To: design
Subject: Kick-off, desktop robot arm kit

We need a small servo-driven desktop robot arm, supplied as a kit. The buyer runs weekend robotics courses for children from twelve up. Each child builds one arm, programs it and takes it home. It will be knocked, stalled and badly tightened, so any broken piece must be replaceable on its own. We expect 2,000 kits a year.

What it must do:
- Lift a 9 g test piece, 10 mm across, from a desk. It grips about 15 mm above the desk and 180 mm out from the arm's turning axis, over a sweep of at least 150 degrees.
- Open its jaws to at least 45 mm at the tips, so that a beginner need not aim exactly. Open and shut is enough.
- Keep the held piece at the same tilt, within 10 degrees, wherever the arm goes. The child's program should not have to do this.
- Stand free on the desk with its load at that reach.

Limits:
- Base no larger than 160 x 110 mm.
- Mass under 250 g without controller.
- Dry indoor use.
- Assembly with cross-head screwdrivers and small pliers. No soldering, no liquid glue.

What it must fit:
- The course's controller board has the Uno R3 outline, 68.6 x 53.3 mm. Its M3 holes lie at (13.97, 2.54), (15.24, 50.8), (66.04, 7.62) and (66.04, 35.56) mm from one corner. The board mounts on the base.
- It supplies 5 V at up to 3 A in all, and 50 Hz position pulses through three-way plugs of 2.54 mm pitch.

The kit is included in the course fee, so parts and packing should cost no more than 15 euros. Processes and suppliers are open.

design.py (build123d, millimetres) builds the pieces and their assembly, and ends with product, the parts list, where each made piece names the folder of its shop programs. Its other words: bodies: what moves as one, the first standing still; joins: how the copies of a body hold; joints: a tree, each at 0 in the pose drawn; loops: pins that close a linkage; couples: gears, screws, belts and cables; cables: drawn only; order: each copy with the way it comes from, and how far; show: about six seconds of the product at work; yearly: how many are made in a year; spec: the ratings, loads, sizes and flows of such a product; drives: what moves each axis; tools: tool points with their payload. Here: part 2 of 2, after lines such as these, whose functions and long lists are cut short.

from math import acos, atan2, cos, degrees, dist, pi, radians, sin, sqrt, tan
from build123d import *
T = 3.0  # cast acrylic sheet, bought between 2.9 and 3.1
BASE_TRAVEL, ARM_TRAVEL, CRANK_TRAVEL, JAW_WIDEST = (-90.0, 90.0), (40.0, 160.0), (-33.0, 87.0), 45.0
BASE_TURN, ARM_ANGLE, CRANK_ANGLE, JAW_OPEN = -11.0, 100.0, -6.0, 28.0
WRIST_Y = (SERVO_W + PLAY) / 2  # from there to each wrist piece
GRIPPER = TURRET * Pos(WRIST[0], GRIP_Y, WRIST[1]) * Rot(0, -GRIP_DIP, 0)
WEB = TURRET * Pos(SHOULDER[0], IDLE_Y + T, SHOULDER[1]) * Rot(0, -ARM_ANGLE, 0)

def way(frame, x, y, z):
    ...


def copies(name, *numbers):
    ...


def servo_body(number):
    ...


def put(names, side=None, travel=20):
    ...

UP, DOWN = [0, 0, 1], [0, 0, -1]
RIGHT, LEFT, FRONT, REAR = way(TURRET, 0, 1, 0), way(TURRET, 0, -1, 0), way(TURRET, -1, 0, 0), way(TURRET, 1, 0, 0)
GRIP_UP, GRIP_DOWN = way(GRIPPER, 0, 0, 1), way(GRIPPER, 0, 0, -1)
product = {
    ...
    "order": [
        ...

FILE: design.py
        {"group": "turret", "steps": [
            put("Turret floor-1"), put("Double horn-1", UP), put(copies("Horn screw", 1, 5), UP), put("Centre support-1", UP),
            put("Idle lever-1", LEFT), put("Screw M3x6-1", RIGHT), put("Web-1", RIGHT), put("Nut-9", way(WEB, 0, 0, 1)), put("Slot screw-5", LEFT),
            put("Cross member-1", FRONT), put("Cross member-2", REAR),
            put("@left side", LEFT, 30), put("Nut-5", FRONT), put("Nut-6", REAR), put(copies("Slot screw", 1, 2), LEFT),
            put("@right side", RIGHT, 30), put("Nut-7", FRONT), put("Nut-8", REAR), put(copies("Slot screw", 3, 4), RIGHT),
            put("Nut-10", way(WEB, 0, 0, 1)), put("Slot screw-6", RIGHT)]},
        put("@turret", UP), put("Centre screw-1", UP, 40),
        put("Spacer-1", LEFT), put("Left forearm-1", LEFT), put("Screw M3x10-1", LEFT), put("Screw M3x6-3", RIGHT, 10),
        put("Right forearm-1", RIGHT), put("Spacer-2", RIGHT),
        {"group": "triangle", "steps": [put("Triangle-1"), put("Spacer-3", LEFT), put("Rod-3", LEFT), put("Screw M3x10-4", LEFT)]},
        put("@triangle", RIGHT), put("Screw M3x12-1", RIGHT), put("Rod-2", RIGHT), put(copies("Screw M3x6", 4, 5), RIGHT),
        {"group": "gripper", "steps": [
            put("Gripper collar-1"), {"put": ["Right wrist-1"], "path": [way(GRIPPER, 0, -WRIST_Y - T / 2, 0), way(GRIPPER, 0, 0, -30)]},
            put("Left wrist-1", GRIP_DOWN), put([*servo_body(4), "Servo output-4"], GRIP_DOWN, 25),
            put("Gripper plate-1", GRIP_DOWN), put(copies("Screw M3x8", 7, 8, 9, 10), GRIP_UP, 30),
            put("Driven jaw-1", GRIP_DOWN), put("Screw M3x6-6", GRIP_UP), put("Idle jaw-1", GRIP_DOWN), put("Screw M3x6-7", GRIP_UP),
            put("Gripper link-1", GRIP_DOWN), put("Screw M3x6-9", GRIP_DOWN),
            {"group": "gripper crank", "steps": [put("Gripper crank-1"), put("Single horn-3", GRIP_DOWN), put("Horn screw-4", GRIP_DOWN)]},
            put("@gripper crank", GRIP_DOWN), put("Centre screw-4", GRIP_DOWN), put("Screw M3x6-8", GRIP_DOWN)]},
        put("@gripper", way(GRIPPER, -1, 0, 0), 40), put("Screw M3x10-2", LEFT), put("Screw M3x10-3", RIGHT),
        put("Spacer-4", UP), put("Screw M3x10-5", RIGHT),
        put(copies("Servo plug", 1, 2, 3, 4), UP),
    ],
    "show": [
        {"move": {"base": -25, "grip": JAW_OPEN - JAW_WIDEST}, "seconds": 0.8},
        {"move": {"shoulder": -42, "elbow servo": -72}, "seconds": 1.1},
        {"move": {"grip": JAW_OPEN - 3}, "seconds": 0.5},
        {"move": {"shoulder": 22, "elbow servo": -10}, "seconds": 1.1},
        {"move": {"base": 70}, "seconds": 1.0},
        {"move": {"shoulder": -42, "elbow servo": -72}, "seconds": 1.0},
        {"move": {"grip": JAW_OPEN - JAW_WIDEST}, "seconds": 0.4},
        {"move": {"base": 0, "shoulder": 0, "elbow servo": 0, "grip": 0}, "seconds": 1.1},
    ],
    "spec": {"grams": 195, "volts": 5},
}
